# Bench robot arm for rental

**Who and why**
A rental firm lends small six-axis robot arms to workshops and training centres for light assembly, handling and courses. Units change hands every few weeks. They get crashed, knocked, wiped down and carried about.

**Performance**
- 3 kg at the tool face, gripper included
- Reach 572 mm to the wrist centre
- At least 225°/s on axes 1 to 3 and 320°/s on axes 4 to 6
- Base and forearm roll: at least 320° in total each. Wrist bend: ±90°. Tool: one full turn
- Repeatability ±0.05 mm
- One shift a day, three years between overhauls

**Size**
- At most 35 kg, for two people to lift
- At most 400 × 200 mm of bench, with the connector plugged in

**Must fit**
- Bench: four M10 threads on 195 (front to back) × 142 mm; two 6 mm dowels 154 mm apart, 39 mm ahead of the rear threads
- Tools: ISO 9409-1-31.5-4-M5, and eight 24 V signals on an M12 socket near the wrist
- Existing drive cabinet: single-phase 220 V, 1,200 W, one size 16B connector (72 poles and earth; cut-out 86 × 35 mm, M4 on 103 × 32 mm)

**Hard use**
- Dust and splashes, IP54
- No cable loops to snag
- No axis sinks when power is cut
- Hitting an end of travel at full speed with full load breaks no main structural part
- Axis positions survive a year unplugged; the depot can restore zero without a measuring machine
- Scuffed outer parts are changed on the bench with hand keys

**Volume and cost**
- 400 a year
- At most €5,000 to build, without the cabinet
- At most €80,000 for all tooling

The designer's answer:

**What the arm has to hold up**

The worst case is the arm stretched level with 3 kg at the tool face. The wrist centre is then 572 from J2 and the face 82 further, so the payload alone asks 3 × 9.81 × 0.654 = 19 N m. With the links I estimate 58 N m at J2, 22 at J3 and 2.8 at J5. J4 sees about the same 2.8 when the wrist is bent square. J1 is vertical and only accelerates.

The reach splits into two nearly equal links. J3 lies 280 above J2 and 15 behind it; the wrist centre lies 290 along the forearm and 33 off J3. That gives 280.4 + 291.9 = 572.

**Getting wires through a base that turns 320°**

A motor directly under J1 is simplest, but it fills the axis, and the cable must then loop outside, where it snags. I use a hollow reducer with a bore of 29 and put the motor beside it, 67 behind J1, on a belt. The harness rises through an acetal sleeve of 24 bore. The motor fills the box that the connector needs anyway.

**Where the J2 and J3 motors go**

The 400 W motor is 108 long. Outside the shoulder it would add that to a fork already 190 wide. Inside the upper arm's drum, on the J2 axis, it adds no width and no gravity torque.

An arm hung from one side would need only the reducer's bearing. But the cup reducer has no bore for wires, so a second cheek carries a 100 × 125 bearing on a hollow trunnion, 92 clear, and the harness passes there. J3 and J5 follow the same plan.

The J3 motor weighs 1.15 kg. A belt lets it sit 142 below J3, which spares J2 1.15 × 9.81 × 0.142 = 1.6 N m. The J5 motor sits 102 behind the wrist for the same reason.

**Torque, axis by axis**

Strain wave reducers have next to no backlash, which ±0.05 mm calls for. Continuous output is motor torque × belt ratio × reducer ratio × 0.75:

- J1: 1.27 × 1.2 × 80 × 0.75 = 91 N m; reducer rated 63.
- J2: 1.27 × 100 × 0.75 = 95; reducer 67, need 58.
- J3: 0.64 × 1.25 × 80 × 0.75 = 48; reducer 34, need 22.
- J4: 0.32 × 1.5 × 50 × 0.75 = 18; reducer 16, need 2.8.
- J5: 0.16 × 80 × 0.75 = 9.6; reducer 5.4, need 2.8.
- J6: 0.16 × 50 × 0.75 = 6; reducer 3.7, enough for 3 kg held 126 off the axis.

The reducer is the limit everywhere, so each drive's current is capped at its reducer's peak, 157 N m at J2. The fastest motor is J5's: 320/6 × 80 = 4,270 rpm. Every motor has a spring-applied brake.

**Seven castings, not seven billets**

A billet for the upper arm would measure about 402 × 140 × 139 and weigh 21 kg, most of it chips. Iron castings would weigh 2.7 times as much as aluminium, and J2 has only 9 N m to spare. So the links are A356 aluminium.

The tooling budget covers seven castings and four covers, about €7,300 each. That rules out casting dies and suits sand patterns. Sand casting asks for 1° of draft, walls of mostly 5 to 6 and 2.5 of stock on machined faces. Bearing seats, pilots and joint faces are then milled.

The arm side is a separate casting, so that the elbow can go in between. Two dowels place it, one in a slot.

**Covers that take the scuffs**

Side covers are moulded in ABS with 2.5 walls. Each is symmetrical, so one mould serves both sides, and four moulds make seven covers. Four or five screws at the rim hold each one, on steel sleeves that also set the gasket's squeeze from 1.5 to 1.

Plates and brackets are laser cut. Trunnions, adapters and reducer pulleys are turned from 6061. The J2 drive disc is C45. At peak torque its twelve M4 on a 117 circle each pass 157/0.0585/12 = 224 N.

**Ends of travel that can be crashed into**

At J2, J3 and J5 a hardened pin runs in a hidden arc groove and meets a polyamide buffer half a degree past the controller's limit. At J2, peak torque and arm weight give (157 + 58)/0.0607 = 3.5 kN. That is 42 MPa on a buffer of 7 × 12, and 3,540 × 7.55/50.3 = 531 MPa in the 8 mm pin. At about 80 MPa, or 6.7 kN, the buffer crushes, while the pin sees 1,010 of the 1,800 MPa or so that steel of 550 HV bears. The buffer is the part to renew. The next link closes the groove over it, so renewing it means opening the joint.

With buffers 19 long, a fixed pin can't give J1 its 320°. At radius 52 the two buffers take 41°, the groove's width 10° and the overrun 1°, which leaves 308° before any metal between the ends. J4 would reach 319° with 4 mm of metal. Both get a loose key that the link drags along a groove in a fixed ring, and so turn a full ±180°. No wire inside the arm crosses J6, so it turns ±360° and needs no stop.

**Wires that bend or twist every cycle**

The harness twists along J1 over 440, loops round J2, and lies in a coil round J3 under the far arm cover. A post 15 off the axis holds the coil's inner end and keeps it wide. From the elbow a separate harness runs along J4, and the J6 leads coil round J5. At J3 and J5 the belts keep to the near side and the wires to the far side.

Two 2.4 Ah cells in the base hold the turn counts: 4.8 Ah/(6 × 50 µA) = 16,000 h, or 22 months. One cell would fall short of a year, and with two, one can be changed while the other holds.

**Building and servicing from the table up**

Assembly runs from base to flange, with the harness led through each link as that is added. The J2 motor and reducer come out as one unit. For zeroing, a 4 mm gauge pin enters holes across J2, J3 and J5, and gauges enter slots at J1, J4 and J6. The links have no dowels between them, so zeros are set again after any joint is opened.

**Check against the brief**

- Payload and reach: met at the tool face; an estimated 58 of 67 N m at J2, 572 mm. J5 reaches its rating when the load's centre lies (5.4 − 2.8)/(3 × 9.81) = 0.088 m ahead of the face.
- Speed: met by gearing; 225 to 250°/s and 320 to 360°/s.
- Travel: met; 360°, 360°, ±100° and ±360°.
- Repeatability: to be tested.
- Three years' duty: to be tested. J4 twists its wires 180° over 187 mm, about 960° a metre; that harness is renewed by itself. The reducers' life must be worked out from a typical work cycle. The J3 coil bends to an estimated 2.6 bundle diameters, so the first arm must be cycled.
- Mass: met; 29.4 kg with the connector, by my sum of the links. The first arm gets weighed.
- Bench area: met up to the cable gland; about 355 × 170 mm. The cabinet's cable leaves the gland slanting down, its middle about 22 above the bench, so the arm has to stand with its back to the bench's edge. Do the firm's benches have their threads there? If not, the hood needs another cable outlet. The shoulder above it is 222 wide over its covers.
- Bench, tool and connector interfaces: met; foot holes on 195 × 142, dowels 154 apart and 39 ahead, four M5 on 31.5, an eight-pin M12, and a cut-out of 86 × 35 with M4 on 103 × 32. Supply power: to be tested; the motors' ratings alone add up to 1,200 W at their shafts. Losses come on top, so the controller has to cap the cabinet's whole draw, brakes and tool lines included, at 1,200 W, which slows moves of several axes. So far only each drive's own current limit is laid down.
- IP54: to be tested. Covers have gaskets, reducers O-rings and lip seals, support bearings seals.
- No cable loops: met for the arm's own wires. A gripper's lead from the forearm socket stays outside, and limits how far J6 may turn. While a lead is fitted, the controller must hold J6 to ±180°, still one full turn, and a hook-and-loop strap must tie the lead to the wrist's nose and keep its slack short. Neither is in the model yet.
- No sinking: missed until the belts are proven. All six motors have brakes; J2's must hold 58/100 = 0.58 N m, and those of J3, J4 and J5 hold through a belt. A torn belt would drop the forearm, so the belts' strength must be worked out for a crash stop. The model's belts are chosen without that sum, which holds up its release. They are renewed at every overhaul.
- Crash: to be tested. J3 should stop in an estimated 2.3° past its buffer. Folded, it has 38 − 32.5 = 5.5° before anything meets, however J4 is turned. At its other end the elbow's top, 82 off J3, meets the barrel at an estimated 4.9°, where 157 × cos 25.4° − 60 = 82. The other axes' stopping angles and gaps, J2's first, and the pins' pressure on the castings must be worked out before release. The reducer needs checking after any crash.
- Position memory: met by calculation, with fresh cells. They also drain between shifts, and a year's reserve leaves 16,000 − 8,760 = 7,240 h for that, so they have to be changed about yearly. Zeroing: met, with gauges.
- Scuffed parts: met for the covers, missed for the castings, whose paint is touched up. Will the rental firm accept that, or pay for more moulds to cover them?
- Cost and tooling: not costed. Sand castings, shared cover moulds and laser-cut plates serve them; the short 79 mm wrist motors work against them. Quotes for 400 arms a year must settle both, and whether the suppliers can keep up with 2,800 castings, before patterns are ordered.

Two trade-offs remain. J3 could fold to −50°, but its castings would then meet 2.8° past the buffer. From −38° on, the forearm's covers and socket would also meet the barrel unless J4 is within 10° of zero, and only the controller could ensure that. So J3's groove and limit must end at least 12 + 0.5 + 2 × 2.3 = 17.1° sooner, with the stopping angle doubled because it is an estimate. The limit is −32°, at the cost of 18° of folding that the brief doesn't ask for. The J1 belt's locking screws are reached from below, so the arm must come off the bench.

design.py (build123d, millimetres) builds the pieces and their assembly, and ends with product, the parts list, where each made piece names the folder of its shop programs. Its other words: bodies: what moves as one, the first standing still; joins: how the copies of a body hold; joints: a tree, each at 0 in the pose drawn; couples: gears, screws, belts and cables; followers: pushed along until they touch; order: each copy with the way it comes from, and how far; show: about six seconds of the product at work; stands: false if it is held, hung or bolted down; mounted: what a wall, door or bench holds; yearly: how many are made in a year; spec: the ratings, loads, sizes and flows of such a product; drives: what moves each axis; tools: tool points with their payload; harnesses: wires and cables with their ends, holds and runs, cut to length. Part 1 of 4:

FILE: design.py
"""Six-axis bench arm for 3 kg with a reach of 572: seven aluminium castings, six servos on strain wave reducers."""
import math
from collections import defaultdict, namedtuple
from contextlib import contextmanager
from functools import cache

from build123d import *


# ---------------------------------------------------------------- axes
J2_HEIGHT = 345
ARM_SET, ARM_LENGTH = 15, 280  # J3 behind and above J2, with the arm upright
ELBOW_OFFSET, FORE_LENGTH, FLANGE_REACH = 33, 290, 82
ARM_LEAN, FORE_RISE, WRIST_DIP = 40, 30, 90
RANGE = {"J1": (-180, 180), "J2": (-135, 25), "J3": (-32, 210), "J4": (-180, 180), "J5": (-10, 190), "J6": (-360, 360)}
# J3's buffer stops it short of -38, where the covers and socket of a turned forearm would meet the barrel

# ---------------------------------------------------------------- shop sizes
DRAFT = math.tan(math.radians(1))  # on the castings' straight walls
STOCK = 2.5  # on cast faces that are machined
LEAD = 0.5  # lead-in chamfers
EDGE_BREAK = 0.3  # milled round the castings' machined faces, where a hand meets them; these edges are drawn square
FIT = 0.04  # taken off a spigot's diameter
WIDE_FIT = 0.1  # the same, in a bore too wide for the boring head
CLOSE_FIT = 0.02  # the same, where a spigot keeps two bearings in line
ANODISED = 0.03  # taken off a journal, which hard anodising brings to 0.005 under size
BOND = 0.03  # play for the retaining compound round a bearing's outer ring
PIN_PRESS = 0.02  # taken off the reamer for an m6 pin that is pressed in
PIN_PLAY, PIN_TRAVEL = 0.03, 1  # across and along the slot for a dowel that only clocks a piece
PILOT = 2  # depth of the recess that centres a link on a reducer's output
GASKET, SQUEEZED = 1.5, 1  # closed-cell foam gaskets
LIMITER, SPACER = {3: (3.2, 4.2), 4: (4.3, 5.5)}, (4, 8, SQUEEZED)  # each cover screw clamps a steel sleeve or ring, which sets the squeeze
PITCH = {3: 0.5, 4: 0.7, 5: 0.8, 8: 1.25, 16: 1.5}
CLEAR = {3: 3.4, 4: 4.5, 5: 5.5, 8: 9, 10: 11}
HEAD = {3: 5.5, 4: 7, 5: 8.5, 8: 13}
KEY = {3: 2.5, 4: 3, 5: 4, 8: 6}
BUTTON = {3: (5.7, 1.65, 2)}  # ISO 7380: head, its height, key

# ---------------------------------------------------------------- bought drive parts
Hollow = namedtuple("Hollow", "od flange pcd n m body depth out_z length bore shaft out_d out_pcd out_n out_m in_d in_pcd")
R1 = Hollow(115, 9, 102, 12, 4, 90, 27.5, 21, 55.5, 29, 35, 76, 57, 12, 4, 42, 35.5)
R3 = Hollow(95, 8, 84, 12, 3, 74, 25.5, 19, 51.5, 21, 26, 62, 46, 8, 4, 34, 27.5)
R4 = Hollow(84, 7, 74, 12, 3, 64, 28.5, 20, 56.5, 19, 24, 54, 40, 12, 3, 32, 25.5)
Cup = namedtuple("Cup", "od flange pcd n m body nose out_z out_t out_d out_pcd out_n out_m spigot depth wave")
R2 = Cup(107, 10, 96, 10, 5, 86, 40, 43, 16, 68, 42, 8, 8, 80, 3, 61)
R5 = Cup(68, 4, 61, 8, 3, 54, 16.5, 19.5, 10, 44, 32, 8, 3, 50, 2, 34)
R6 = Cup(68, 3.5, 61, 8, 3, 54, 18.5, 13.5, 7, 44, 31.5, 4, 3, 38, 8, 33)
Servo = namedtuple("Servo", "size corner flange stator brake encoder pilot pcd n m shaft shaft_l sockets")  # without sockets it has leads
M400 = Servo(60, 80, 7, 62, 26, 20, 50, 70, 4, 5, 14, 30, True)
M200 = Servo(60, 80, 7, 46, 26, 20, 50, 70, 4, 5, 14, 30, True)
M100 = Servo(40, 53, 4, 56, 21, 15, 30, 46, 2, 4, 8, 25, True)
M50 = Servo(40, 53, 4, 43, 21, 15, 30, 46, 2, 4, 8, 21, True)  # of the short series made for robot wrists, 79 long with its brake; the shaft is cut to order
M50_LEADS = M50._replace(sockets=False)
SOCKET_X, SOCKET_RISE, SOCKET_LONG, LEAD_CLAMP = 6, 4, 14, 5  # power and encoder sockets on a motor's flank, or the clamp of its leads
LEAD_EXIT, LEAD_POST = 11, 2.5  # behind the J5 axis: where the J6 motor's leads leave their clamp, and its thread for a clip post
LEAD_DUCT, LEAD_HEIGHT, LEAD_BOSS = (-12, -5), 22, 10  # from x, to x of the leads' duct; their height over the motor's axis; width of the post's boss
SHAFT_STEP, SHAFT_FLAT, J6_SET_SCREW, MOTOR_CLIP = 4, 3.5, 14.3, {M400: (13, -3), M200: (12, 19)}
SEAL_H, SEAL_W, O_CORD, O_WIDE, O_DEEP = 3, 4, 1.5, 2.1, 1.15
O_RINGS = {**{name: (bore, O_CORD) for name, bore in (("J1", R1.body - 3), ("J2", R2.spigot), ("J3", R3.body - 3), ("J4", R4.body - 3), ("J5", R5.body - 3), ("J6", R6.spigot),
                                                      ("J2 motor", M400.pilot), ("J6 motor", M50.pilot))},
           "J1 sleeve": (41, 2), "J4 sleeve": (29, 2)}  # bore, cord
Tooth = namedtuple("Tooth", "pitch belt land back height groove depth hub flange face")
HTD5 = Tooth(5, 9, 0.57, 1.15, 2, 3.4, 2.2, 7.5, 1.2, 10.6)
HTD3 = Tooth(3, 6, 0.38, 0.8, 1.15, 2.1, 1.3, 6, 1, 7)
HTD3_FLAT = HTD3._replace(hub=0)  # a pulley without a hub has its set screw between two teeth
PULLEY_CUP, PULLEY_WEB = 5, {HTD5: 7, HTD3: 4}
PULLEY_AT = {"J1": 10, "J3": 8.5, "J5": 10}  # from the motor's face to the end of its pulley's hub
END_WASHER, WASHER = (5.3, 20, 2), {3: (3.2, 7, 0.5), 4: (4.3, 9, 0.8), 5: (5.3, 10, 1)}
Stage = namedtuple("Stage", "tooth driven driver teeth")
B1, B3, B4, B5 = Stage(HTD5, 36, 30, 60), Stage(HTD5, 30, 24, 84), Stage(HTD3, 42, 28, 67), Stage(HTD3, 24, 24, 92)
Bearing = namedtuple("Bearing", "d od b")
K2, K3, K5, K5_INPUT = Bearing(100, 125, 13), Bearing(50, 65, 7), Bearing(40, 52, 7), Bearing(8, 16, 5)
J5_COVER = 6.5  # the J5 reducer's input cover, which holds the outer bearing of its shaft
Wave = namedtuple("Wave", "od strip waves newtons")
WAVES = {K2: Wave(107, 0.8, 9, 550), K3: Wave(55, 0.6, 6, 250), K5: Wave(45, 0.6, 5, 230)}  # a washer preloads each support bearing with 5 to 6 N for each mm of bore
WAVE, WAVE_SQUEEZE = 2, 0.6  # its working height, and how much higher it is when free

# ---------------------------------------------------------------- hard stops and zero references
# A hardened pin runs in an arc groove, and past the controller's limit meets a polyamide buffer that fills the groove's depth. The buffer holds the drive's peak torque and springs back.
# In a crash it is the part that gives: it crushes at 80 MPa, which pin and castings bear, stops the loaded arm from full speed before two castings meet, and is then renewed.
Buffer = namedtuple("Buffer", "pin length width thick")
BUFFERS = {"8 long": Buffer(8, 19, 7, 12), "8": Buffer(8, 12, 7, 12), "6": Buffer(6, 8, 5, 6)}
Stop = namedtuple("Stop", "r pin length depth buffer")
STOPS = {"J1": Stop(52, 8, 17.5, 12.5, "8 long"), "J2": Stop(60.7, 8, 35, 12.5, "8 long"), "J3": Stop(42, 8, 35, 12.5, "8"), "J4": Stop(37.5, 6, 12, 7, "6"), "J5": Stop(35, 6, 20, 7, "6")}
STOP_PLAY, OVERRUN = 0.8, 0.5  # across the groove; degrees from the controller's limit to the buffer
PULL_THREADS = {8: (5, 8, 12), 6: (4, 6, 10)}  # the pins are pull dowels ISO 8735, drawn out from the cover's side: thread, its depth, the drill's depth
# J1 and J4 make a whole turn: in place of the pin, a greased key lies in the link's groove and in a shorter one in a fixed ring, along which the link drags it
STOP_KEYS, DRAG, DRAG_DEEP, RING_WEB = {"J1": 36, "J4": 16}, {"J1": 55, "J4": 34}, 4.5, 4
SCREWS_IN_GROOVE = {"J1": 5, "J4": 3}
# With the arm upright and the forearm and flange level, a gauge pin enters two holes across J2, J3 and J5, and a gauge key two slots across J1 and J4;
# for J6 a gauge on the flange's pin hole enters a slot in the wrist
GAUGE, GAUGE_DEEP = 4, 5
ZERO_PLUG, PLUG_NOTCH = (5, 5), 6  # thread and length of the plug that seals each outer hole, whose tapped mouth lets the gauge pin through; its way past the drive disc
ZERO_HOLES = {"J2": (58.5, 60), "J3": (42, 200), "J5": (34.5, 90)}  # radius, angle on the face that has the groove
ZERO_SLOTS = {"J1": 62.5, "J4": 48, "J6": 35.5}  # radius of the round end's middle

# ---------------------------------------------------------------- base: origin on the table, on J1
BASE_TOP, J1_SEAT, DECK, BASE_WALL = 218, 200, 186, 6
COLUMN = [(6, 164, 166, 76), (BASE_TOP + STOCK, 129, 128, 52)]  # z, length, width, corner radius
TAIL = [(6, 79, 53), (BASE_TOP + STOCK, 59, 45)]  # z, half width at the column and at the rear
TAIL_END, TAIL_ROOF, TAIL_FALL = 148, 196, 0.1
FOOT_FRONT, FOOT_WIDE, FOOT, FOOT_CORNER, FOOT_BLEND = -85, 170, 12, 13, 4
FOOT_HOLES = [(x, y) for x in (-71, 124) for y in (-71, 71)]
FOOT_DOWELS = [(85, -77), (85, 77)]
FOOT_RELIEF = (-43, 76, 3)  # from x, to x, depth
EARTH = (99, 6)  # x and z of the thread for an earth strap
HATCH_X, HATCH, HATCH_SEAT = 24, (164, 100, 28), 8  # opening in the bottom
LID = (187, 123, 39)
LID_SCREWS = [(-88, 0), (88, 0), (-40, -56), (-40, 56), (36, -56), (36, 56)]
PANEL_Z, PANEL, PANEL_T, WINDOW = 92, (90, 162, 8), 5, (68, 136, 6.5)  # connector plate
PANEL_SCREWS, PANEL_EARTH = [(y, z) for y in (-39, 39) for z in (-73, 0, 73)], 60
PLUG_Z, PLUG_CUT, PLUG_SCREWS = -5, (35, 86), [(y, z) for y in (-16, 16) for z in (-51.5, 51.5)]  # heavy-duty connector, size 16B
PLUG_W, PLUG_L, PLUG_H, HOOD_H, HOOD_KNEE, HOOD_TIP = 43, 94, 27, 76, 34, 24
PILLAR, J1_PLATE_END, J1_LUG = 40, 104, (108, 117, 16)  # lug for the draw screw of the J1 belt: from x, to x, width

# ---------------------------------------------------------------- shoulder: origin on J2
CHEEK_R, CHEEK_LOW, CHEEK_CORNER = 71, 73, 44
CHEEK_IN, CHEEK_SEAT, DISC_SEAT, CHEEK_OUT = 61.3, 69.5, 83, 95
SHOULDER_FOOT, LIP = -126, -47
TROUGH, TROUGH_UNDER = -73.5, -80  # the floor under the drum
SHOULDER_FLOOR, SHOULDER_SILL = -116, -109  # the floor is thicker over the J1 stop groove
FLARE = [(-131, 134, 128, 54), (-114, 139, 132, 56), (-97, 152, 149, 62), (-80, 176, 184, 70), (-63, 204, 221, 77), (-46, 228, 252, 82)]  # z, length, width, corner radius
CHEEK_SCREWS = [(66, 0), (0, 66), (-66, 0), (-54, -57), (54, -57)]
DISC_D, DISC_PILOT, DISC_PCD = 124, 108, 117  # drive disc and trunnion
DISC_T, TRUNNION_T = 5, 4
J1_SLEEVE_HEAD, SLEEVE_COLLAR, SLEEVE_GAP, J1_CAP = 42, 3, 1.5, 72

# ---------------------------------------------------------------- upper arm: origin on J2, z along the arm
DRUM_R, DRUM_Y, J2_SEAT, J2_WALL, J2_PILOT = 70, 60, 29, 12, 86
ADAPTER_T, ADAPTER_PILOT, ADAPTER_WEB = 8, 5, 3.5
J2_CLOCK, J2_CLIP_TURN, CHEEK_POST = -105, 15, 15  # the J2 drive is turned so that the harness lies in a loop of 250 degrees round J2 in the middle of the range
NECK = (96, 74, 10)
BARREL_Z, BARREL_R, HEAD_R, WAIST_R = 137, 54, 52, 255
CROWN_R, CROWN_DROP = 59, 14  # the barrel's top is flattened for the elbow
FORK_IN, FORK_FLOOR, FORK_OUT, ARM_WALL = 54, 64, 79, 5
ARM_SCREWS = [(0, -49), (49, 0), (42.5, 116), (-42.5, 116), (-49, 0)]  # from the barrel's middle
SIDE_SCREWS = [(s * x, z) for x, z in ((21, 32), (39, -16), (17, -39)) for s in (-1, 1)]
SIDE_DOWELS = [(-39, 14), (39, 14)]  # the arm side takes one in a reamed hole and the other in a slot
SIDE_SEAT, SIDE_CLIP, SIDE_EARTH, SIDE_PAD = 61, (14, 46), (-24, 62), 4
SIDE_WINDOW = [(BARREL_Z - 3, 60), (BARREL_Z - 29, 28)]  # z, diameter: a keyhole over the J3 motor and its plugs
J3_SLOTS = [(x, y) for x in (-36, 36) for y in (-12, 12)]
SIDE_PLUG_BOSS = 68  # its top, round the J3 zero hole
J3_TRUNNION = (70, 56, 63.5)  # flange, pilot, bolt circle

# ---------------------------------------------------------------- elbow: origin on J3, x back along the forearm
ELBOW_FRONT, ELBOW_REAR, ELBOW_Y, J4_SEAT = -94, 56, 52.5, -77
ELBOW_ROWS = [(-99, 50, -14, 83, 2), (-72, 50, -35, 82, 2.2), (-46, 49.5, -50, 80.5, 2.5), (-19, 49, -56, 78, 2.8), (7, 48.5, -57, 74, 3), (34, 47.5, -56, 69, 3), (61, 46, -51, 62, 3)]  # x, half width, bottom, top, fullness
CAP_ROWS = [(0, 0), (7, 1.5), (13, 5), (18, 11)]  # height, inset
CAP_SCREWS = [(y, z) for y in (-24, 24) for z in (-43, 54)]
J3_FLOOR = 30
J4_PLATE_X, J4_MOTOR_Y = -34, 4
J4_SLOTS = [(x, y) for x in (-25, 25) for y in (-9, 9)]
CARRIER_T, CARRIER_RELIEF, CARRIER_HUB = 4, 1, (38, 3.5)  # disc behind the J3 bearing, with a hub (diameter, height) for the clip post
CARRIER_WINDOW = (17, (90, 180), 20.8)  # radius, ends, width: the harness passes with its plugs on
CARRIER_POST = (15, 30)  # radius, angle: the post stands off the axis, so that its clip goes round on a radius of 28 and keeps the coil wide
POST_TIE = (8.8, 150, 12)  # distance, angle and height at which the harness is tied to that post, over the window's end
SHELF_SEAT, SHELF_TOP = 46, 28.25  # x of the plug shelf's seats, z of its top
DRAW_SEAT, ELBOW_EARTH = -50, (46, -33, -8)
DRAW_BOSS = (24, -57)  # diameter and z of the pad round the draw screw

# ---------------------------------------------------------------- forearm: origin on the wrist centre, x back toward the elbow
FORE_R, FORE_IN, FORE_SEAT, FORE_OUT, FORE_END, FORE_ROOT = 42, 38.5, 45, 51, 195, 50
FORE_NECK = [(104, 40), (113, 46), (174, 44.5), (FORE_END + 5, 50.5)]  # x, radius
BLADE_END, BLADE_KNEE = 175, 157
FORE_SCREWS = [(22, 37), (127, 37), (171, 0), (127, -37), (22, -37)]
FORE_FLOOR, J4_SLEEVE_HEAD, J4_CAP = 187, 30, 52
J5_LEDGE, J5_SLOTS = 42, [(x, y) for x in (-9, 9) for y in (-26, 26)]
J5_TRUNNION = (60, 46, 53.5)
TOOL_SOCKET = (146, 43)  # x, z of its seat
FORE_CLIP, FORE_EARTH, FORE_BRACKET_X, INLINE = (62, 12), (62, -13), 145, (98, 40.6)

# ---------------------------------------------------------------- wrist: origin on the wrist centre, z toward the flange
WRIST_R, WRIST_Y, NOSE_R, NOSE_END, J6_MOTOR, J6_SEAT, J5_FLOOR = 41, 37.5, 37, 50, 45, 56.5, 24
NOSE_BORE, NOSE_PLUG_Z = 54, 33
WRIST_FIELD = (-20, 17, 20, 2)  # sunk field on the barrel: from z, to z, half width, depth
WRIST_BACK, WRIST_NICHE = (-3, 39.5), (-9, 30)  # z and radius of the barrel's back, outside and inside, over the J6 motor's end
TOOL_BOSS, TOOL_RECESS, TOOL_PCD, TOOL_THREAD, TOOL_T = 40, 20, 31.5, 8, 12  # ISO 9409-1-31.5-4-M5; the boss stands 6.5 out of the reducer
TOOL_FIXING, TOOL_WEB, TOOL_SLOT = (77, 103, 257, 283), 6.5, 4.5

# ---------------------------------------------------------------- covers and sheet parts
COVER_WALL, COVER_SEAT = 2.5, 3
GATE_W, GATE_H = 4, 1.5  # a flat on the rim, where the gate is cut off
CHEEK_COVER_H, BLADE_H = 15, 20
COVER_BLEND, CHEEK_POCKET = 4, 2  # radius between the covers' facets; room round each screw head on the shoulder
ARM_COVER_ROWS = [(0, 0), (6, 1.5), (11.5, 4.6), (16.3, 9.2), (20, 15.5)]  # height, inset
STEEL_PLATE, LIGHT_PLATE, SHEET, BEND_R = 5, 6, 2, 2
BRACKET = dict(foot=20, leg=28, wide=26, holes=[(13, -7), (13, 7)])
BRACKET_TONGUE, BRACKET_NOTCH, TIE_SLOT = 12, 21, (7, 3)
CHAFE_PAD = (24, 9, 1)  # between the wires and the bracket, out past its cut end
SHELF = dict(foot=16, leg=40, wide=68, holes=[(11, -29), (11, 29)])  # carries the elbow's plug pairs, and holds the harness on the J4 axis
SHELF_GAP, SHELF_SLOT = 44, (5, 3)  # between its two feet; for the cable ties
SHELF_TONGUE = (54, 31)  # width and length of the part that passes the J3 output
SHELF_TIES = {"elbow": (9, 0), "power": (35, -21), "signal": (35, 21)}  # along the leg and across
CLIP_POSTS, POST_STUD = {"J3": 35, "J5": 30}, 6  # at J3 and J5 a post reaches out through the trunnion, and holds the inner end of the harness's coil
COIL_ENDS = {"J3": CARRIER_POST[1], "J5": 240}  # angle round the post at which the clip holds it
TRAY = dict(foot=16, leg=48, wide=86, holes=[(10, -15), (10, 15)])
TRAY_Y, TRAY_CLIPS = 31.5, [(22, -30), (22, 30)]
BOARD, BOARD_HOLES, BOARD_Y, BOARD_POST = (17, 92, 1.6), [(0, -41), (0, 41)], -24, 8
CELL, CELL_CLIP, CELL_LINING, STUD = (14.5, 50), 16.5, 13.5, (4, 10)  # bores of the clip's band and of its rubber lining, which is squeezed on the cell
CLIP_T, CLIP_W, LUG, TOOTHED = 1.2, 10, 0.8, (4.3, 8, 0.8)

UP, DOWN = (Align.CENTER, Align.CENTER, Align.MIN), (Align.CENTER, Align.CENTER, Align.MAX)


# ================================================================ planes, patterns and outlines
def top(z, x=0, y=0):
    return Plane((x, y, z), (1, 0, 0), (0, 0, 1))


def under(z, x=0, y=0):
    return Plane((x, y, z), (1, 0, 0), (0, 0, -1))


def near(y, x=0, z=0):
    """A face on the belt side, y from the arm's middle."""
    return Plane((x, -y, z), (1, 0, 0), (0, -1, 0))


def far(y, x=0, z=0):
    """A face on the cable side."""
    return Plane((x, y, z), (-1, 0, 0), (0, 1, 0))


def rear(x, y=0, z=0):
    return Plane((x, y, z), (0, 1, 0), (1, 0, 0))


def front(x, y=0, z=0):
    return Plane((x, y, z), (0, -1, 0), (-1, 0, 0))


def polar(r, angle):
    return r * math.cos(math.radians(angle)), r * math.sin(math.radians(angle))


def ring(d, n, start=0):
    return [polar(d / 2, start + 360 * k / n) for k in range(n)]


def shifted(points, dx=0, dy=0):
    return [(x + dx, y + dy) for x, y in points]


def polygon(*corners):
    return Face(Wire.make_polygon(corners))


def rounded(length, width, radius):
    face = Face.make_rect(length, width)
    return face.fillet_2d(radius, face.vertices())


def oval(a, b, fullness, middle=0):
    """Half axes a and b; fullness 2 is an ellipse, 3 a cushion."""
    points = []
    for c, s in ring(2, 24, -90):
        r = (abs(c) ** fullness + abs(s) ** fullness) ** (-1 / fullness)
        points.append(Vector(a * r * c, middle + b * r * s))
    return Face(Wire(Edge.make_spline(points, periodic=True, parameters=list(range(25)))))


def cushion(length, width, radius, crown):
    """A rounded rectangle whose sides at +y and -y are arcs of radius crown, for draft."""
    a, b = length / 2, width / 2
    sin = (a - radius) / (crown - radius)
    y = b - crown + (crown - radius) * math.sqrt(1 - sin * sin)
    knee = Vector(a - radius, y) + Vector(polar(radius, 90 - math.degrees(math.asin(sin))))
    corner, edges = Vector(a - radius, y) + Vector(polar(radius, 40)), []
    for s in (1, -1):
        at = lambda p, way: (s * way * p[0], s * p[1])
        side, mid, end = (a, y), (corner.X, corner.Y), (knee.X, knee.Y)
        edges += [Edge.make_line((s * a, -s * y), at(side, 1)), Edge.make_three_point_arc(at(side, 1), at(mid, 1), at(end, 1)),
                  Edge.make_three_point_arc(at(end, 1), (0, s * b), at(end, -1)), Edge.make_three_point_arc(at(end, -1), at(mid, -1), at(side, -1))]
    return Face(Wire(edges))


def rod(plane, d, z0, z1):
    return Solid.make_cylinder(d / 2, z1 - z0, plane.offset(z0))


def block(x0, x1, y0, y1, z0, z1):
    return Solid.make_box(x1 - x0, y1 - y0, z1 - z0, Plane((x0, y0, z0)))


def prism(plane, face, z0, z1):
    return Solid.extrude(plane.offset(z0) * face, plane.z_dir * (z1 - z0))


def spun(plane, profile):
    """The solid of a half section of (radius, height) corners about the plane's normal."""
    return plane * Solid.revolve(polygon(*[(r, 0, z) for r, z in profile]), 360, Axis.Z)


def drafted(plane, low, high, span):
    """A slab from low to high along the plane's y, that thickens by the draft toward the parting at its x = 0."""
    rise = span * DRAFT
    return prism(plane, polygon((-2 * span, low + rise), (0, low - rise), (2 * span, low + rise), (2 * span, high - rise), (0, high + rise), (-2 * span, high - rise)), -400, 400)


def fork_gap(plane, half):
    """The gap between two cheeks: it widens by the draft from the parting at the plane's x = 0."""
    wide = half + 100 * DRAFT
    return prism(plane, polygon((-100, -wide), (0, -half), (100, -wide), (100, wide), (0, half), (-100, wide)), -400, 400)


def broken(profile, lead=LEAD):
    """A counter-clockwise half section with its square outside corners chamfered."""
    out = []
    for a, b, c in zip(profile[-1:] + profile, profile, profile[1:] + profile[:1]):
        u, v = Vector(b) - Vector(a), Vector(c) - Vector(b)
        if b[0] and u.normalized().cross(v.normalized()).Z > 0.9:
            size = min(lead, 0.3 * u.length, 0.3 * v.length)
            out += [(p.X, p.Y) for p in (Vector(b) - u.normalized() * size, Vector(b) + v.normalized() * size)]
        else:
            out.append(b)
    return out


# ================================================================ machined features: each works on the part being built, and is listed for its program
Cut = namedtuple("Cut", "kind name plane points sizes")
CUTS = []


def machine(kind, name, plane, points, cutter, **sizes):
    CUTS.append(Cut(kind, name, plane, points, sizes))
    add([plane.location * Pos(*p) * cutter for p in points], mode=Mode.SUBTRACT)


def turned(profile):
    section = broken(profile)
    CUTS.append(Cut("turn", "section", Plane.XY, section, {}))
    revolve(Plane.XZ * polygon(*section), Axis.Z)


def faced(name, plane, length, width, stock=6):
    machine("face", name, plane, [(0, 0)], block(-length / 2, length / 2, -width / 2, width / 2, 0, stock), length=length, width=width, stock=stock)


def spotted(name, plane, d, stock=4, points=((0, 0),)):
    machine("bore", name, plane.offset(stock), points, rod(Plane.XY, d, -stock, 0), d=d, depth=stock, fit=False, lead=0)


def bored(name, plane, d, depth, fit=False):
    lead = LEAD if fit else 0
    mouth = [(d / 2, -lead), (d / 2 + lead, 0)] if fit else [(d / 2, 0)]
    machine("bore", name, plane, [(0, 0)], spun(Plane.XY, [(0, -depth), (d / 2, -depth), *mouth, (0, 0)]), d=d, depth=depth, fit=fit, lead=lead)


def backfaced(name, plane, d, stock=4):
    machine("backface", name, plane, [(0, 0)], rod(Plane.XY, d, -stock, 0), d=d, stock=stock)


def pocketed(name, plane, length, width, radius, depth):
    machine("pocket", name, plane, [(0, 0)], prism(Plane.XY, rounded(length, width, radius), -depth, 0), length=length, width=width, radius=radius, depth=depth)


def straddled(name, plane, gap, length, depth):
    machine("fork", name, plane, [(0, 0)], block(-gap / 2, gap / 2, -length / 2, length / 2, -depth, 1), gap=gap, length=length, depth=depth)


def point_of(d):
    return d / 2 * math.tan(math.radians(20))


def drilled(name, plane, points, d, depth, flat=False):
    machine("drill", name, plane, points, spun(Plane.XY, [(0, -depth - (0 if flat else point_of(d))), (d / 2, -depth), (d / 2, 0), (0, 0)]), d=d, depth=depth, flat=flat)


def stepped(d, depth, pilot, pilot_depth):
    return spun(Plane.XY, [(0, -pilot_depth - point_of(pilot)), (pilot / 2, -pilot_depth), (pilot / 2, -depth), (d / 2, -depth), (d / 2, 0), (0, 0)])


def tapped(name, plane, points, m, depth):
    pilot, pilot_depth = m - PITCH[m], depth + 2 * PITCH[m]
    machine("tap", name, plane, points, stepped(m, depth, pilot, pilot_depth), d=m, depth=depth, pilot=pilot, pilot_depth=pilot_depth)


def reamed(name, plane, points, d, depth):
    pilot = round(d - 0.2, 1)
    machine("ream", name, plane, points, stepped(d, depth, pilot, depth + 1), d=d, depth=depth, pilot=pilot, pilot_depth=depth + 1)


def slotted(name, plane, points, pin, depth):
    """A slot along the plane's x: it holds a dowel sideways, and takes up the scatter of its distance."""
    width = pin + PIN_PLAY
    ends = [rod(top(0, way * PIN_TRAVEL / 2), width, -depth, 0) for way in (-1, 1)]
    machine("oblong", name, plane, points, block(-PIN_TRAVEL / 2, PIN_TRAVEL / 2, -width / 2, width / 2, -depth, 0) + ends, width=width, travel=PIN_TRAVEL, depth=depth)


def grooved(name, plane, r, ends, width, depth):
    (a, b), w = ends, width / 2
    tip = lambda angle, way: Vector(polar(r, angle)) + Vector(polar(w, angle + way))
    arcs = [(polar(r + w, a), polar(r + w, (a + b) / 2), polar(r + w, b)), (polar(r + w, b), tip(b, 90), polar(r - w, b)),
            (polar(r - w, b), polar(r - w, (a + b) / 2), polar(r - w, a)), (polar(r - w, a), tip(a, -90), polar(r + w, a))]
    outline = Face(Wire([Edge.make_three_point_arc(*arc) for arc in arcs]))
    machine("arc", name, plane, [(0, 0)], prism(Plane.XY, outline, -depth, 0), r=r, start=a, end=b, width=width, depth=depth)


def stop_angle(joint, chord):
    return 2 * math.degrees(math.asin(chord / 2 / STOPS[joint].r))


def key_angle(joint):
    """From a stop key's middle to that of its round end."""
    return stop_angle(joint, STOP_KEYS[joint] - STOPS[joint].pin) / 2


def stop_arc(joint, past=0):
    """Where a stop's pin stands when it is so far past its first touch of each buffer, as angles on the face that has the groove."""
    pin, sense = {"J1": (0, 1), "J2": (ARM_LEAN - 90, 1), "J3": (ARM_LEAN - FORE_RISE + 90, -1), "J4": (-90, 1), "J5": (WRIST_DIP - 90, -1)}[joint]
    low, high = sorted(pin + sense * q for q in RANGE[joint])
    more = OVERRUN + stop_angle(joint, past) + (key_angle(joint) - DRAG[joint] if joint in STOP_KEYS else 0)
    return low - more, high + more


def buffer_arc(joint):
    return stop_arc(joint, BUFFERS[STOPS[joint].buffer].length - STOP_PLAY / 2)


def stop_groove(plane, joint):
    stop = STOPS[joint]
    grooved("stop groove", plane, stop.r, buffer_arc(joint), stop.pin + STOP_PLAY, stop.depth)


def notched(name, plane, r, angle, width, depth):
    """A slot that runs out through the rim, from a round end at r."""
    place, length = Plane(plane.location * Rot(0, 0, angle) * Pos(r, 0)), 1.5 * width
    cutter = rod(Plane.XY, width, -depth, 0) + block(0, length, -width / 2, width / 2, -depth, 0)
    machine("slot", name, place, [(0, 0)], cutter, width=width, length=length, depth=depth)


def zero_slot(plane, joint, angle):
    notched(f"{joint} zero slot", plane, ZERO_SLOTS[joint], angle, GAUGE, GAUGE_DEEP)


def zero_hole(plane, joint, depth=GAUGE_DEEP, turn=0, plugged=False):
    r, angle = ZERO_HOLES[joint]
    reamed(f"{joint} zero hole", plane, [polar(r, angle + turn)], GAUGE, depth)
    if plugged:
        m, length = ZERO_PLUG
        tapped("zero hole plug", plane, [polar(r, angle + turn)], m, length + 1.5 * PITCH[m])


def pitch_r(tooth, teeth):
    return teeth * tooth.pitch / (2 * math.pi)


def centres(stage):
    """The distance between the pulleys at which the belt is taut."""
    r1, r2, c = pitch_r(stage.tooth, stage.driven), pitch_r(stage.tooth, stage.driver), 100
    for _ in range(20):
        a = math.asin((r1 - r2) / c)
        c = (stage.teeth * stage.tooth.pitch - r1 * (math.pi + 2 * a) - r2 * (math.pi - 2 * a)) / (2 * math.cos(a))
    return c


def belt_middle(tooth):
    return tooth.hub + tooth.flange + tooth.face / 2


def motor_holes(servo):
    return ring(servo.pcd, servo.n, 45)


# bolt circles and motor places
HOLLOW_CLOCK, WRIST_CLOCK = 15, 22.5
J1_PILLARS, J1_OUTPUT_SCREWS = ring(R1.pcd, 4, 45), ring(R1.out_pcd, R1.out_n, HOLLOW_CLOCK)
DISC_SCREWS = ring(DISC_PCD, 12, -75)
SHOULDER_EARTH, CHEEK_CLIP = DISC_SCREWS[8:10]
J2_HUB_SCREWS, J3_HUB_SCREWS, J5_HUB_SCREWS = DISC_SCREWS[1::2], ring(J3_TRUNNION[2], 6), ring(J5_TRUNNION[2], 4, 45)
WRIST_SCREWS, SMALL_MOTOR_SCREWS = ring(R5.pcd, R5.n, WRIST_CLOCK), ring(M50.pcd, M50.n, 135)
J4_MOTOR_Z = ELBOW_OFFSET - math.sqrt(centres(B4) ** 2 - J4_MOTOR_Y ** 2)
SHELF_SCREWS = [(y, SHELF_TOP - x) for x, y in SHELF["holes"]]
J3_MOTOR_Z = ARM_LENGTH - centres(B3)
J1_DRAW_Z = DECK - PILLAR - STEEL_PLATE / 2
J3_PIN_END = ELBOW_Y - STOPS["J3"].depth + 0.5 + STOPS["J3"].length
J5_BELT, J5_INPUT_BEARINGS = J5_LEDGE + PULLEY_AT["J5"] + belt_middle(HTD3), (1 - R5.depth - J5_COVER, R5.out_z - R5.out_t)
J2_UNIT_SCREWS = ring(R2.pcd, 2, 90)  # hold the J2 reducer on its adapter while the drive is handled


# ================================================================ castings: a skin as cast, less its cored room, then machined
def column(inset=0):
    with BuildPart() as body:
        for z, length, width, radius in COLUMN:
            with BuildSketch(top(z)):
                RectangleRounded(length - 2 * inset, width - 2 * inset, radius - inset)
        loft(ruled=True)
    return body.part


def tail(inset, end):
    """The box behind the column, with its falling roof."""
    with BuildPart() as body:
        for z, wide, narrow in TAIL:
            x = end + (TAIL_ROOF - z) * DRAFT * (inset == 0)
            with BuildSketch(top(z)):
                Polygon((15, inset - wide), (x, inset - narrow), (x, narrow - inset), (15, wide - inset), align=None)
        loft(ruled=True)
        split(bisect_by=Plane((0, 0, TAIL_ROOF - inset), z_dir=(TAIL_FALL, 0, 1)), keep=Keep.BOTTOM)
        fillet(body.faces().sort_by(Axis.Z)[-1].edges().filter_by(lambda e: abs(e.center().Y) > 10), 12 - inset)
    return body.part


@cache
def base_skin():
    """The walls blend into the foot; where they come near its edge, the blend runs out."""
    tower, box = column(), tail(0, TAIL_END + 2)
    with BuildPart() as skin:
        add([tower, box])
        fillet(new_edges(tower, box, combined=skin.part).filter_by(lambda e: e.center().Z > FOOT), 28)
        add(block(-99, 199, -99, 99, -STOCK, FOOT))
        fillet(skin.faces().filter_by(Plane.XY).sort_by(Axis.Z)[1].inner_wires()[0].edges(), FOOT_BLEND)
        end = TAIL_END + 2 + (TAIL_ROOF + STOCK) * DRAFT
        with BuildSketch(top(-STOCK, (FOOT_FRONT + end + 0.3) / 2)):
            RectangleRounded(end + 0.3 - FOOT_FRONT, FOOT_WIDE, FOOT_CORNER)
        foot = extrude(amount=FOOT + STOCK + FOOT_BLEND + 1, taper=1.5, mode=Mode.PRIVATE)
        add(block(-100, 200, -100, 100, -STOCK, FOOT + FOOT_BLEND + 1) - foot, mode=Mode.SUBTRACT)
    return skin.part


@cache
def base_room():  # room for the J1 drive, open to the bottom and the rear
    tower, box = column(BASE_WALL) & block(-99, 99, -99, 99, 0, DECK - STOCK), tail(BASE_WALL, TAIL_END - 13)
    with BuildPart() as room:
        add([tower, box])
        add(block(-99, 199, -99, 99, FOOT + 3, DECK - STOCK), mode=Mode.INTERSECT)
        fillet(room.faces().sort_by(Axis.Z)[0].edges(), 3)
        add(prism(top(0, HATCH_X), rounded(*HATCH), -STOCK - 1, FOOT + 4))
        add(prism(rear(TAIL_END, 0, PANEL_Z), rounded(WINDOW[0] - 4, WINDOW[1] - 4, WINDOW[2]), -20, 8))
        add(prism(rear(0, 0, DECK), rounded(J1_LUG[2], 2 * (DECK - J1_DRAW_Z) + J1_LUG[2], 6), J1_LUG[0], J1_LUG[1] + 2), mode=Mode.SUBTRACT)
        add(rod(Plane.XY, R1.body - 2 * STOCK, DECK - 10, BASE_TOP + STOCK + 1))  # the rim is cast thick, and feeds the deck
    return room.part


def make_base():
    skin, room = base_skin(), base_room()
    with BuildPart() as base:
        add(skin)
        add(room, mode=Mode.SUBTRACT)
        faced("mounting face", under(0, 35), 246, 176, 4)
        x0, x1, relief = FOOT_RELIEF
        pocketed("relief between the pads", under(0, (x0 + x1) / 2), x1 - x0, FOOT_WIDE + 26, 11, relief)
        pocketed("seat of the bottom plate", under(0, HATCH_X), LID[0] + 2, LID[1] + 2, LID[2] + 1, HATCH_SEAT)
        tapped("bottom plate screws", under(HATCH_SEAT, HATCH_X), LID_SCREWS, 4, 10)
        drilled("foot bolts", under(0), FOOT_HOLES, CLEAR[10], FOOT + 1)
        reamed("foot dowels", under(0), FOOT_DOWELS, 6, FOOT + 1)
        faced("top rim", top(BASE_TOP), 136, 136, 4)
        bored("recess for the reducer's flange", top(BASE_TOP), R1.od + 2, BASE_TOP - J1_SEAT)
        bored("reducer seat", top(J1_SEAT), R1.body, J1_SEAT - DECK + 4, fit=True)
        backfaced("seats of the motor pillars", top(DECK), R1.pcd + 12)
        tapped("reducer screws", top(J1_SEAT), ring(R1.pcd, R1.n), R1.m, 9)
        tapped("motor pillars", top(J1_SEAT), J1_PILLARS, 5, J1_SEAT - DECK + 2)
        zero_slot(top(BASE_TOP), "J1", 90)
        faced("connector face", rear(TAIL_END, 0, PANEL_Z), 176, 196, 7)
        pocketed("window", rear(TAIL_END, 0, PANEL_Z), *WINDOW, 15)
        drilled("draw screw seat", rear(J1_LUG[1] + 3, 0, J1_DRAW_Z), [(0, 0)], 8, 3, flat=True)
        drilled("draw screw", rear(J1_LUG[1], 0, J1_DRAW_Z), [(0, 0)], CLEAR[3], J1_LUG[1] - J1_LUG[0] + 2)
        tapped("connector plate screws", rear(TAIL_END, 0, PANEL_Z), PANEL_SCREWS, 4, 9)
        tapped("thread for an earth strap", near(FOOT_WIDE / 2, *EARTH), [(0, 0)], 4, 9)
    return base.part


@cache
def cheek(inset=0):
    """Outline of a shoulder cheek and of its cover."""
    r, low = CHEEK_R - inset, inset - CHEEK_LOW
    with BuildSketch() as outline:
        with BuildLine():
            FilletPolyline((-r, 0), (-r, low), (r, low), (r, 0), radius=CHEEK_CORNER - inset)
            ThreePointArc((r, 0), (0, r), (-r, 0))
        make_face()
    return outline.face()


def shoulder_body(inset):
    """The flare from the J1 seam, cut flat at front and back and round over the cheeks."""
    r, foot = CHEEK_R - inset, COLUMN[1][1] / 2 - inset
    with BuildPart() as body:
        loft([top(z) * cushion(length - 2.2 * inset, width - 2.4 * inset, corner - inset, 500) for z, length, width, corner in FLARE])
        add(block(-130, 130, -130, 130, FLARE[-1][0] - 2, 90))
        with BuildSketch(Plane.XZ):
            with BuildLine():
                Polyline((-r, 0), (-r, -50), (-foot, SHOULDER_FOOT - 2), (0, SHOULDER_FOOT - 2 - foot * DRAFT), (foot, SHOULDER_FOOT - 2), (r, -50), (r, 0))
                ThreePointArc((r, 0), (0, r), (-r, 0))
            make_face()
        extrude(amount=CHEEK_OUT + 6, both=True, mode=Mode.INTERSECT)
    return body.part


def trough(height):
    """The hollow under the drum, between the lips."""
    return fork_gap(Plane.XY, CHEEK_IN - STOCK) & prism(Plane.XZ, polygon((-38, TROUGH), (38, TROUGH), (60, LIP), (0, LIP + height), (-60, LIP)), -99, 99)


@cache
def shoulder_skin():
    body = shoulder_body(0)
    with BuildPart() as skin:
        add(body)
        add(drafted(Plane.XY, -CHEEK_OUT - 2, CHEEK_OUT + 2, CHEEK_R), mode=Mode.INTERSECT)
        above_lips = prism(Plane.XZ, polygon((-90, LIP - 1), (-60, LIP), (60, LIP), (90, LIP - 1), (90, 90), (-90, 90)), -99, 99)
        add(fork_gap(Plane.XY, CHEEK_IN - STOCK) & above_lips, mode=Mode.SUBTRACT)
    return skin.part


@cache
def shoulder_room():  # a pocket in each cheek, and the cable way to the far one
    body, pocket, floor = shoulder_body(BASE_WALL), cheek(BASE_WALL + 0.5), CHEEK_SEAT + 2
    with BuildPart() as room:
        add(body)
        add(prism(Plane.YZ, polygon((-99, SHOULDER_SILL), (CHEEK_OUT - 8, SHOULDER_SILL), (CHEEK_OUT - 8, LIP - 8), (-floor, LIP - 8), (-floor - 7, TROUGH_UNDER + 5), (-99, TROUGH_UNDER - 4)), -99, 99), mode=Mode.INTERSECT)
        add(Solid.make_cone(40, 44, SHOULDER_SILL - SHOULDER_FLOOR - 1, top(SHOULDER_FLOOR + 2)))
        deck = prism(Plane.XZ, polygon((-41, TROUGH_UNDER), (41, TROUGH_UNDER), (68, LIP), (-68, LIP)), -99, 99)
        add(deck & prism(Plane.YZ, polygon((-62, TROUGH_UNDER - 1), (62, TROUGH_UNDER - 1), (floor, TROUGH_UNDER + 10), (floor, 0), (-99, 0), (-99, TROUGH_UNDER + 10)), -99, 99), mode=Mode.SUBTRACT)
        for side, low in ((near, DISC_SEAT + 2), (far, floor)):
            add(prism(side(0), pocket, low, CHEEK_OUT + 5))
            add([rod(side(0, x, z), 11, low - 1 if z >= 0 else CHEEK_OUT - 14, CHEEK_OUT + 6) for x, z in CHEEK_SCREWS], mode=Mode.SUBTRACT)
        add(rod(Plane.XY, J1_SLEEVE_HEAD - 2 * STOCK, SHOULDER_FOOT - 5, SHOULDER_FLOOR + 5))
        add(rod(Plane.XY, J1_CAP - 2 * STOCK, TROUGH_UNDER - 4, TROUGH + 2))
        add([trough(3), rod(far(0), DISC_PILOT - 2 * STOCK, -DISC_SEAT - 3, floor + 1)])
    return room.part


def make_shoulder():
    skin, room = shoulder_skin(), shoulder_room()
    with BuildPart() as shoulder:
        add(skin)
        add(room, mode=Mode.SUBTRACT)
        faced("foot", under(SHOULDER_FOOT), 136, 136, 4)
        bored("pilot for the J1 output", under(SHOULDER_FOOT), R1.out_d, PILOT, fit=True)
        bored("recess for the sleeve's collar", under(SHOULDER_FOOT + PILOT), J1_SLEEVE_HEAD + 4, SLEEVE_COLLAR)
        bored("sleeve seat", under(SHOULDER_FOOT + PILOT + SLEEVE_COLLAR), J1_SLEEVE_HEAD, 9, fit=True)
        drilled("J1 output screws", under(SHOULDER_FOOT + PILOT), J1_OUTPUT_SCREWS, CLEAR[R1.out_m], 11)
        bored("cap seat", top(TROUGH), J1_CAP, 9, fit=True)
        spotted("seats of the J1 screws", top(SHOULDER_FLOOR), R1.out_pcd + 9, 3)
        stop_groove(under(SHOULDER_FOOT), "J1")
        zero_slot(under(SHOULDER_FOOT), "J1", -90)
        for side, seat, screws, depth in ((near, DISC_SEAT, DISC_SCREWS, 12.5), (far, CHEEK_SEAT, [*J2_HUB_SCREWS, SHOULDER_EARTH], 10)):
            faced("cover face", side(CHEEK_OUT, 0, -4), 148, 160, 4)
            bored("flange recess", side(CHEEK_OUT), DISC_D + 1, CHEEK_OUT - seat)
            bored("cheek bore", side(seat), DISC_PILOT, seat - CHEEK_IN + STOCK + 1, fit=True)
            backfaced("inner face", side(CHEEK_IN), 2 * CHEEK_R + 3)
            tapped("flange screws", side(seat), screws, 4, depth)
            tapped("cover screws", side(CHEEK_OUT), CHEEK_SCREWS, 4, 8)
        pin, through = [(0, -STOPS["J2"].r)], DISC_SEAT - CHEEK_IN + 1
        drilled("stop pin seat", near(CHEEK_OUT), pin, STOPS["J2"].pin + 2, CHEEK_OUT - DISC_SEAT, flat=True)
        reamed("stop pin", near(DISC_SEAT), pin, STOPS["J2"].pin - PIN_PRESS, through)
        zero_hole(near(DISC_SEAT), "J2", through, plugged=True)
    return shoulder.part


@cache
def bone(inset=0):
    """Outline of the upper arm's fork and covers, from the barrel's middle: two rounds and a waist."""
    a, b, r, length = BARREL_R - inset, HEAD_R - inset, WAIST_R + inset, ARM_LENGTH - BARREL_Z
    z = ((a + r) ** 2 - (b + r) ** 2 + length ** 2) / (2 * length)
    x = math.sqrt((a + r) ** 2 - z * z)
    px, pz, qx, qz = x * a / (a + r), z * a / (a + r), x * b / (b + r), length + (z - length) * b / (b + r)
    with BuildSketch() as outline:
        with BuildLine():
            ThreePointArc((-px, pz), (0, -a), (px, pz))
            ThreePointArc((px, pz), (x - r, z), (qx, qz))
            ThreePointArc((qx, qz), (0, length + b), (-qx, qz))
            ThreePointArc((-qx, qz), (r - x, z), (-px, pz))
        make_face()
    return outline.face()

def cask(x, z, r, at, y0, y1):
    """A round along y from y0 to y1, of radius r at 'at' from the parting, toward which it grows by the draft."""
    radius = lambda y: r + (at - abs(y)) * DRAFT
    return spun(Plane((x, 0, z), (0, 0, 1 if z else -1), (0, 1, 0)), [(0, y0), (radius(y0), y0), (radius(0), 0), (radius(y1), y1), (0, y1)])


def cover_bosses(side, floor):
    return [Solid.make_cone(5.6, 4.8, FORK_OUT + 6 - floor, side(floor - 1, ARM_SET + x, BARREL_Z + z)) for x, z in ARM_SCREWS]


@cache
def upper_arm_skin():
    length, width, corner = NECK
    with BuildPart() as neck:
        extrude(top(10, ARM_SET).location * Rot(0, 0, 90) * cushion(width, length, corner, 230), BARREL_Z - 10)
    drum = cask(0, 0, DRUM_R, DRUM_Y, -DRUM_Y - STOCK, DRUM_Y + STOCK)
    inner = FORK_IN + 0.5
    barrel = cask(ARM_SET, BARREL_Z, BARREL_R, FORK_OUT, -inner, FORK_IN + STOCK) & cask(ARM_SET, BARREL_Z - CROWN_DROP, CROWN_R, FORK_IN, -70, 70)
    outline = bone((inner - FORK_OUT) * DRAFT)
    with BuildPart() as skin:
        add([drum, neck.part, barrel])
        fillet(new_edges(drum, neck.part, barrel, combined=skin.part), 5.5)
        extrude(near(inner, ARM_SET, BARREL_Z) * outline, FORK_OUT + STOCK - inner, taper=1)
        add(rod(near(0, ARM_SET, ARM_LENGTH), R3.od + 4, FORK_IN - 2, inner + 1))
    return skin.part


@cache
def upper_arm_room():  # room for the J2 and J3 motors, the cable way through the neck, and the belt's tray
    length, width, corner = NECK
    tray, inside = bone(ARM_WALL), DRUM_R - ARM_WALL
    with BuildPart() as room:
        add(prism(top(0, ARM_SET), rounded(length - 2 * ARM_WALL - 3, width - 2 * ARM_WALL, corner), 20, BARREL_Z - 10))
        add(rod(near(0), 2 * DRUM_R, J2_SEAT - J2_WALL, DRUM_Y), mode=Mode.SUBTRACT)
        mouth, seat = DISC_PILOT / 2 - 2, K2.od / 2 - 5
        add(spun(far(0), [(0, -DRUM_Y - 4), (mouth, -DRUM_Y - 4), (mouth, 15 - DRUM_Y), (inside - 2, 19 - DRUM_Y), (inside - 2, -J2_SEAT - 6), (mouth, -J2_SEAT - 2),
                          (J2_PILOT / 2 - 2, -J2_SEAT - 2), (J2_PILOT / 2 - 2, J2_WALL - J2_SEAT), (inside - 3, J2_WALL - J2_SEAT), (inside, J2_WALL - J2_SEAT + 3),
                          (inside, DRUM_Y - K2.b - 9), (seat, DRUM_Y - K2.b - 4), (seat, DRUM_Y + 4), (0, DRUM_Y + 4)]))
        span = (1 - FORK_IN, FORK_IN - 12)
        add(rod(far(0, ARM_SET, BARREL_Z), 2 * (BARREL_R - ARM_WALL), *span) & rod(far(0, ARM_SET, BARREL_Z - CROWN_DROP), 2 * (CROWN_R - ARM_WALL), *span))
        add([rod(far(0, ARM_SET, z), d, 0, FORK_IN + 4) for z, d in SIDE_WINDOW])
        add(prism(near(0, ARM_SET, BARREL_Z), tray, FORK_FLOOR - 1, FORK_OUT + 4) - cover_bosses(near, FORK_FLOOR - 1) - rod(near(0, ARM_SET, BARREL_Z), 85, FORK_IN, FORK_FLOOR + 2))
        add(prism(near(0, ARM_SET, J3_MOTOR_Z), rounded(M200.size + 3, M200.size + 6, 6), 40, FORK_OUT))
        add(prism(near(0, ARM_SET, J3_MOTOR_Z - M200.size / 2), rounded(28, 22, 3), 40, FORK_OUT))
        add(rod(near(0, ARM_SET, ARM_LENGTH), R3.body - 2 * STOCK, FORK_IN - 4, FORK_OUT))
    return room.part


def make_upper_arm():
    skin, room = upper_arm_skin(), upper_arm_room()
    with BuildPart() as arm:
        add(skin)
        add(room, mode=Mode.SUBTRACT)
        faced("cover face", near(FORK_OUT, ARM_SET, (BARREL_Z + ARM_LENGTH) / 2), 114, 258, 4)
        tapped("cover screws", near(FORK_OUT, ARM_SET, BARREL_Z), ARM_SCREWS, 4, 8)
        spotted("seat of the motor plate", near(FORK_FLOOR, ARM_SET, BARREL_Z), 86, 3)
        tapped("motor plate screws", near(FORK_FLOOR, ARM_SET, J3_MOTOR_Z), J3_SLOTS, 4, 13)
        spotted("drum's drive face", near(DRUM_Y), 2 * DRUM_R + 4)
        bored("reducer recess", near(DRUM_Y), R2.od + 0.5, DRUM_Y - J2_SEAT)
        bored("adapter seat", near(J2_SEAT), J2_PILOT, J2_WALL + 1, fit=True)
        tapped("J2 reducer screws", near(J2_SEAT), ring(R2.pcd, R2.n, J2_CLOCK), R2.m, J2_WALL + 2)
        stop_groove(near(DRUM_Y), "J2")
        zero_hole(near(DRUM_Y), "J2")
        spotted("joint face", far(FORK_IN, ARM_SET, BARREL_Z), 2 * BARREL_R + 6)
        tapped("arm side screws", far(FORK_IN, ARM_SET, BARREL_Z), SIDE_SCREWS, 5, 14)
        reamed("arm side dowels", far(FORK_IN, ARM_SET, BARREL_Z), SIDE_DOWELS, 5 - PIN_PRESS, 6)
        spotted("drum's bearing face", far(DRUM_Y), 2 * DRUM_R + 4)
        bored("bearing seat", far(DRUM_Y), K2.od + BOND, K2.b, fit=True)
        bored("bearing shoulder", far(DRUM_Y - K2.b), K2.od - 6, 7)
        spotted("J3 reducer face", far(-FORK_IN, ARM_SET, ARM_LENGTH), R3.od + 7, 3)
        bored("J3 reducer seat", far(-FORK_IN, ARM_SET, ARM_LENGTH), R3.body, FORK_FLOOR - FORK_IN, fit=True)
        tapped("J3 reducer screws", far(-FORK_IN, ARM_SET, ARM_LENGTH), ring(R3.pcd, R3.n, HOLLOW_CLOCK), R3.m, FORK_FLOOR - FORK_IN + 0.5)
    return arm.part


@cache
def arm_side_casting():
    outline, tray, floor = bone((FORK_IN - STOCK - FORK_OUT) * DRAFT), bone(ARM_WALL - 0.5), SIDE_SEAT + 1.5
    with BuildPart() as side:
        extrude(far(FORK_IN - STOCK, ARM_SET, BARREL_Z) * outline, FORK_OUT - FORK_IN + 2 * STOCK, taper=1)
        extrude(near(-FORK_OUT - STOCK, ARM_SET, BARREL_Z) * tray, FORK_OUT + STOCK - floor, taper=2, mode=Mode.SUBTRACT)
        fillet(side.edges().filter_by_position(Axis.Y, floor - 0.1, floor + 0.1), 2)
        add([boss & prism(far(0, ARM_SET, BARREL_Z), bone(1), 0, FORK_OUT + STOCK) for boss in cover_bosses(far, floor)])
        add([Solid.make_cone(6.5, 6, SIDE_PAD + 1, far(floor - 1, ARM_SET - x, BARREL_Z + z)) for x, z in (SIDE_CLIP, SIDE_EARTH)])
        add(Solid.make_cone(13, 12, J3_PIN_END - floor + 1, far(floor - 1, ARM_SET, ARM_LENGTH + STOPS["J3"].r + 3)) & prism(far(0, ARM_SET, BARREL_Z), bone(1), 0, FORK_OUT))
        x, z = polar(ZERO_HOLES["J3"][0] + 4, ZERO_HOLES["J3"][1])
        add(Solid.make_cone(10, 9.5, SIDE_PLUG_BOSS - floor + 1, far(floor - 1, ARM_SET - x, ARM_LENGTH + z)) & prism(far(0, ARM_SET, BARREL_Z), bone(1), 0, FORK_OUT))
        for z, d in (*SIDE_WINDOW, (ARM_LENGTH, J3_TRUNNION[1] - 2 * STOCK)):
            add(Solid.make_cone(d / 2 - 0.5, d / 2, 14, far(FORK_IN - 4, ARM_SET, z)), mode=Mode.SUBTRACT)
    return side.part


def make_arm_side():
    casting, (flange, pilot, _) = arm_side_casting(), J3_TRUNNION
    with BuildPart() as side:
        add(casting)
        faced("joint face", near(-FORK_IN, ARM_SET, (BARREL_Z + ARM_LENGTH) / 2), 114, 258, 4)
        faced("cover face", far(FORK_OUT, ARM_SET, (BARREL_Z + ARM_LENGTH) / 2), 114, 258, 4)
        barrel, head, through = far(SIDE_SEAT, ARM_SET, BARREL_Z), far(SIDE_SEAT, ARM_SET, ARM_LENGTH), SIDE_SEAT - FORK_IN
        spotted("trunnion face", head, flange + 1, FORK_OUT - SIDE_SEAT)
        spotted("screw seats", barrel, 10, 3, SIDE_SCREWS)
        spotted("clip and earth seats", barrel.offset(SIDE_PAD), 16, 3, [SIDE_CLIP, SIDE_EARTH])
        tapped("clip and earth screws", barrel.offset(SIDE_PAD), [SIDE_CLIP, SIDE_EARTH], 4, 7.5)
        zero_hole(far(SIDE_PLUG_BOSS, ARM_SET, ARM_LENGTH), "J3", SIDE_PLUG_BOSS - FORK_IN + 1, plugged=True)
        reamed("stop pin", far(J3_PIN_END, ARM_SET, ARM_LENGTH), [(0, STOPS["J3"].r)], STOPS["J3"].pin - PIN_PRESS, J3_PIN_END - FORK_IN + 1)
        bored("trunnion seat", head, pilot, through + 0.5, fit=True)
        tapped("cover screws", far(FORK_OUT, ARM_SET, BARREL_Z), ARM_SCREWS, 4, 8)
        barrel, head = near(-FORK_IN, ARM_SET, BARREL_Z), near(-FORK_IN, ARM_SET, ARM_LENGTH)
        drilled("arm side screws", barrel, SIDE_SCREWS, CLEAR[5], through + 3)
        reamed("dowel", barrel, SIDE_DOWELS[:1], 5, through + 3)
        slotted("dowel slot", barrel, SIDE_DOWELS[1:], 5, through + 3)
        tapped("trunnion screws", head, J3_HUB_SCREWS, 3, through + 3)
    return side.part


def elbow_section(row, inset=0):
    _, half, low, high, fullness = row
    return oval(half - inset, (high - low) / 2 - inset, fullness, (low + high) / 2)


def elbow_rim(inset=0):
    """The section at the rear face, which the cap and its gasket share."""
    a, b = ELBOW_ROWS[-2:]
    return elbow_section([u + (v - u) * (ELBOW_REAR - a[0]) / (b[0] - a[0]) for u, v in zip(a, b)], inset)


@cache
def elbow_skin():
    hub = cask(0, 0, HEAD_R - 0.5, ELBOW_Y, -ELBOW_Y - STOCK, ELBOW_Y + STOCK)
    with BuildPart() as skin:
        body = loft([rear(row[0]) * elbow_section(row) for row in ELBOW_ROWS])
        add(hub)
        fillet(new_edges(body, hub, combined=skin.part), 3)
        add(Solid.make_cone(DRAW_BOSS[0] / 2, DRAW_BOSS[0] / 2 + 1.5, 14, top(DRAW_BOSS[1] - 1.5, J4_PLATE_X + LIGHT_PLATE / 2)))
        add(drafted(Plane((0, 0, 0), (0, -1, 0), (0, 0, 1)), ELBOW_FRONT - 2, ELBOW_REAR + 2, 50), mode=Mode.INTERSECT)
    return skin.part


@cache
def elbow_room():  # room for the J4 drive
    out = FORK_IN - R3.out_z
    with BuildPart() as room:
        loft([rear(x) * elbow_section((x, half, low + (x < -40), high, n), ARM_WALL) for x, half, low, high, n in ELBOW_ROWS])
        split(bisect_by=rear(J4_SEAT + 9))
        add(spun(near(0), [(0, J3_FLOOR - 2), (28, J3_FLOOR - 2), (28, J3_FLOOR + 0.5), (42, J3_FLOOR + 0.5), (47, out + 2), (HEAD_R + 1, out + 2), (HEAD_R + 1, 60), (0, 60)]), mode=Mode.SUBTRACT)
        wall, sill = ELBOW_Y - K3.b - CARRIER_T - 3, ELBOW_Y - STOPS["J3"].depth - 3.5
        add(spun(far(0), [(0, wall), (32, wall), (35, sill), (HEAD_R - 2, sill), (HEAD_R - 2, 60), (0, 60)]), mode=Mode.SUBTRACT)
        add(prism(rear(*ELBOW_EARTH), Pos(-5, 0) * rounded(21, 11, 5), -12, 1.5), mode=Mode.SUBTRACT)
        add([prism(rear(SHELF_SEAT, y + math.copysign(5, y), z), rounded(21, 11, 5), -10, 1.5) for y, z in SHELF_SCREWS], mode=Mode.SUBTRACT)
        for way in (-1, 1):  # shelves and pads for the J4 motor plate
            y = J4_MOTOR_Y + way * J4_SLOTS[-1][0]
            add(prism(rear(J4_PLATE_X, y + 15 * way, J4_MOTOR_Z), rounded(41, 30, 5), -10, -1), mode=Mode.SUBTRACT)
            add(prism(rear(J4_PLATE_X, y, J4_MOTOR_Z), rounded(9, 27, 4), -2, 2), mode=Mode.SUBTRACT)
        add([prism(rear(ELBOW_REAR, y, z + math.copysign(3, z)), rounded(10, 15, 4.5), -12, 9) for y, z in CAP_SCREWS], mode=Mode.SUBTRACT)
        add(rod(top(DRAW_SEAT, J4_PLATE_X + LIGHT_PLATE / 2), 14, -9, 6), mode=Mode.SUBTRACT)
        add(rod(rear(J4_SEAT, 0, ELBOW_OFFSET), R4.body - 2 * STOCK, -5, 12))
        add(rod(rear(0, 0, ELBOW_OFFSET), R4.od + 2 - 2 * STOCK, ELBOW_FRONT - 4, J4_SEAT - STOCK))
        add(rod(far(0), K3.od - 8, 30, ELBOW_Y + 4))
        add(spun(near(0), [(0, 20), (12, 20), (12, out + 4), (R3.body / 2 - 1, out + 4), (R3.body / 2 - 1, out + 9), (R3.od / 2 - 1, out + 9), (R3.od / 2 - 1, ELBOW_Y + 4), (0, ELBOW_Y + 4)]))
    return room.part
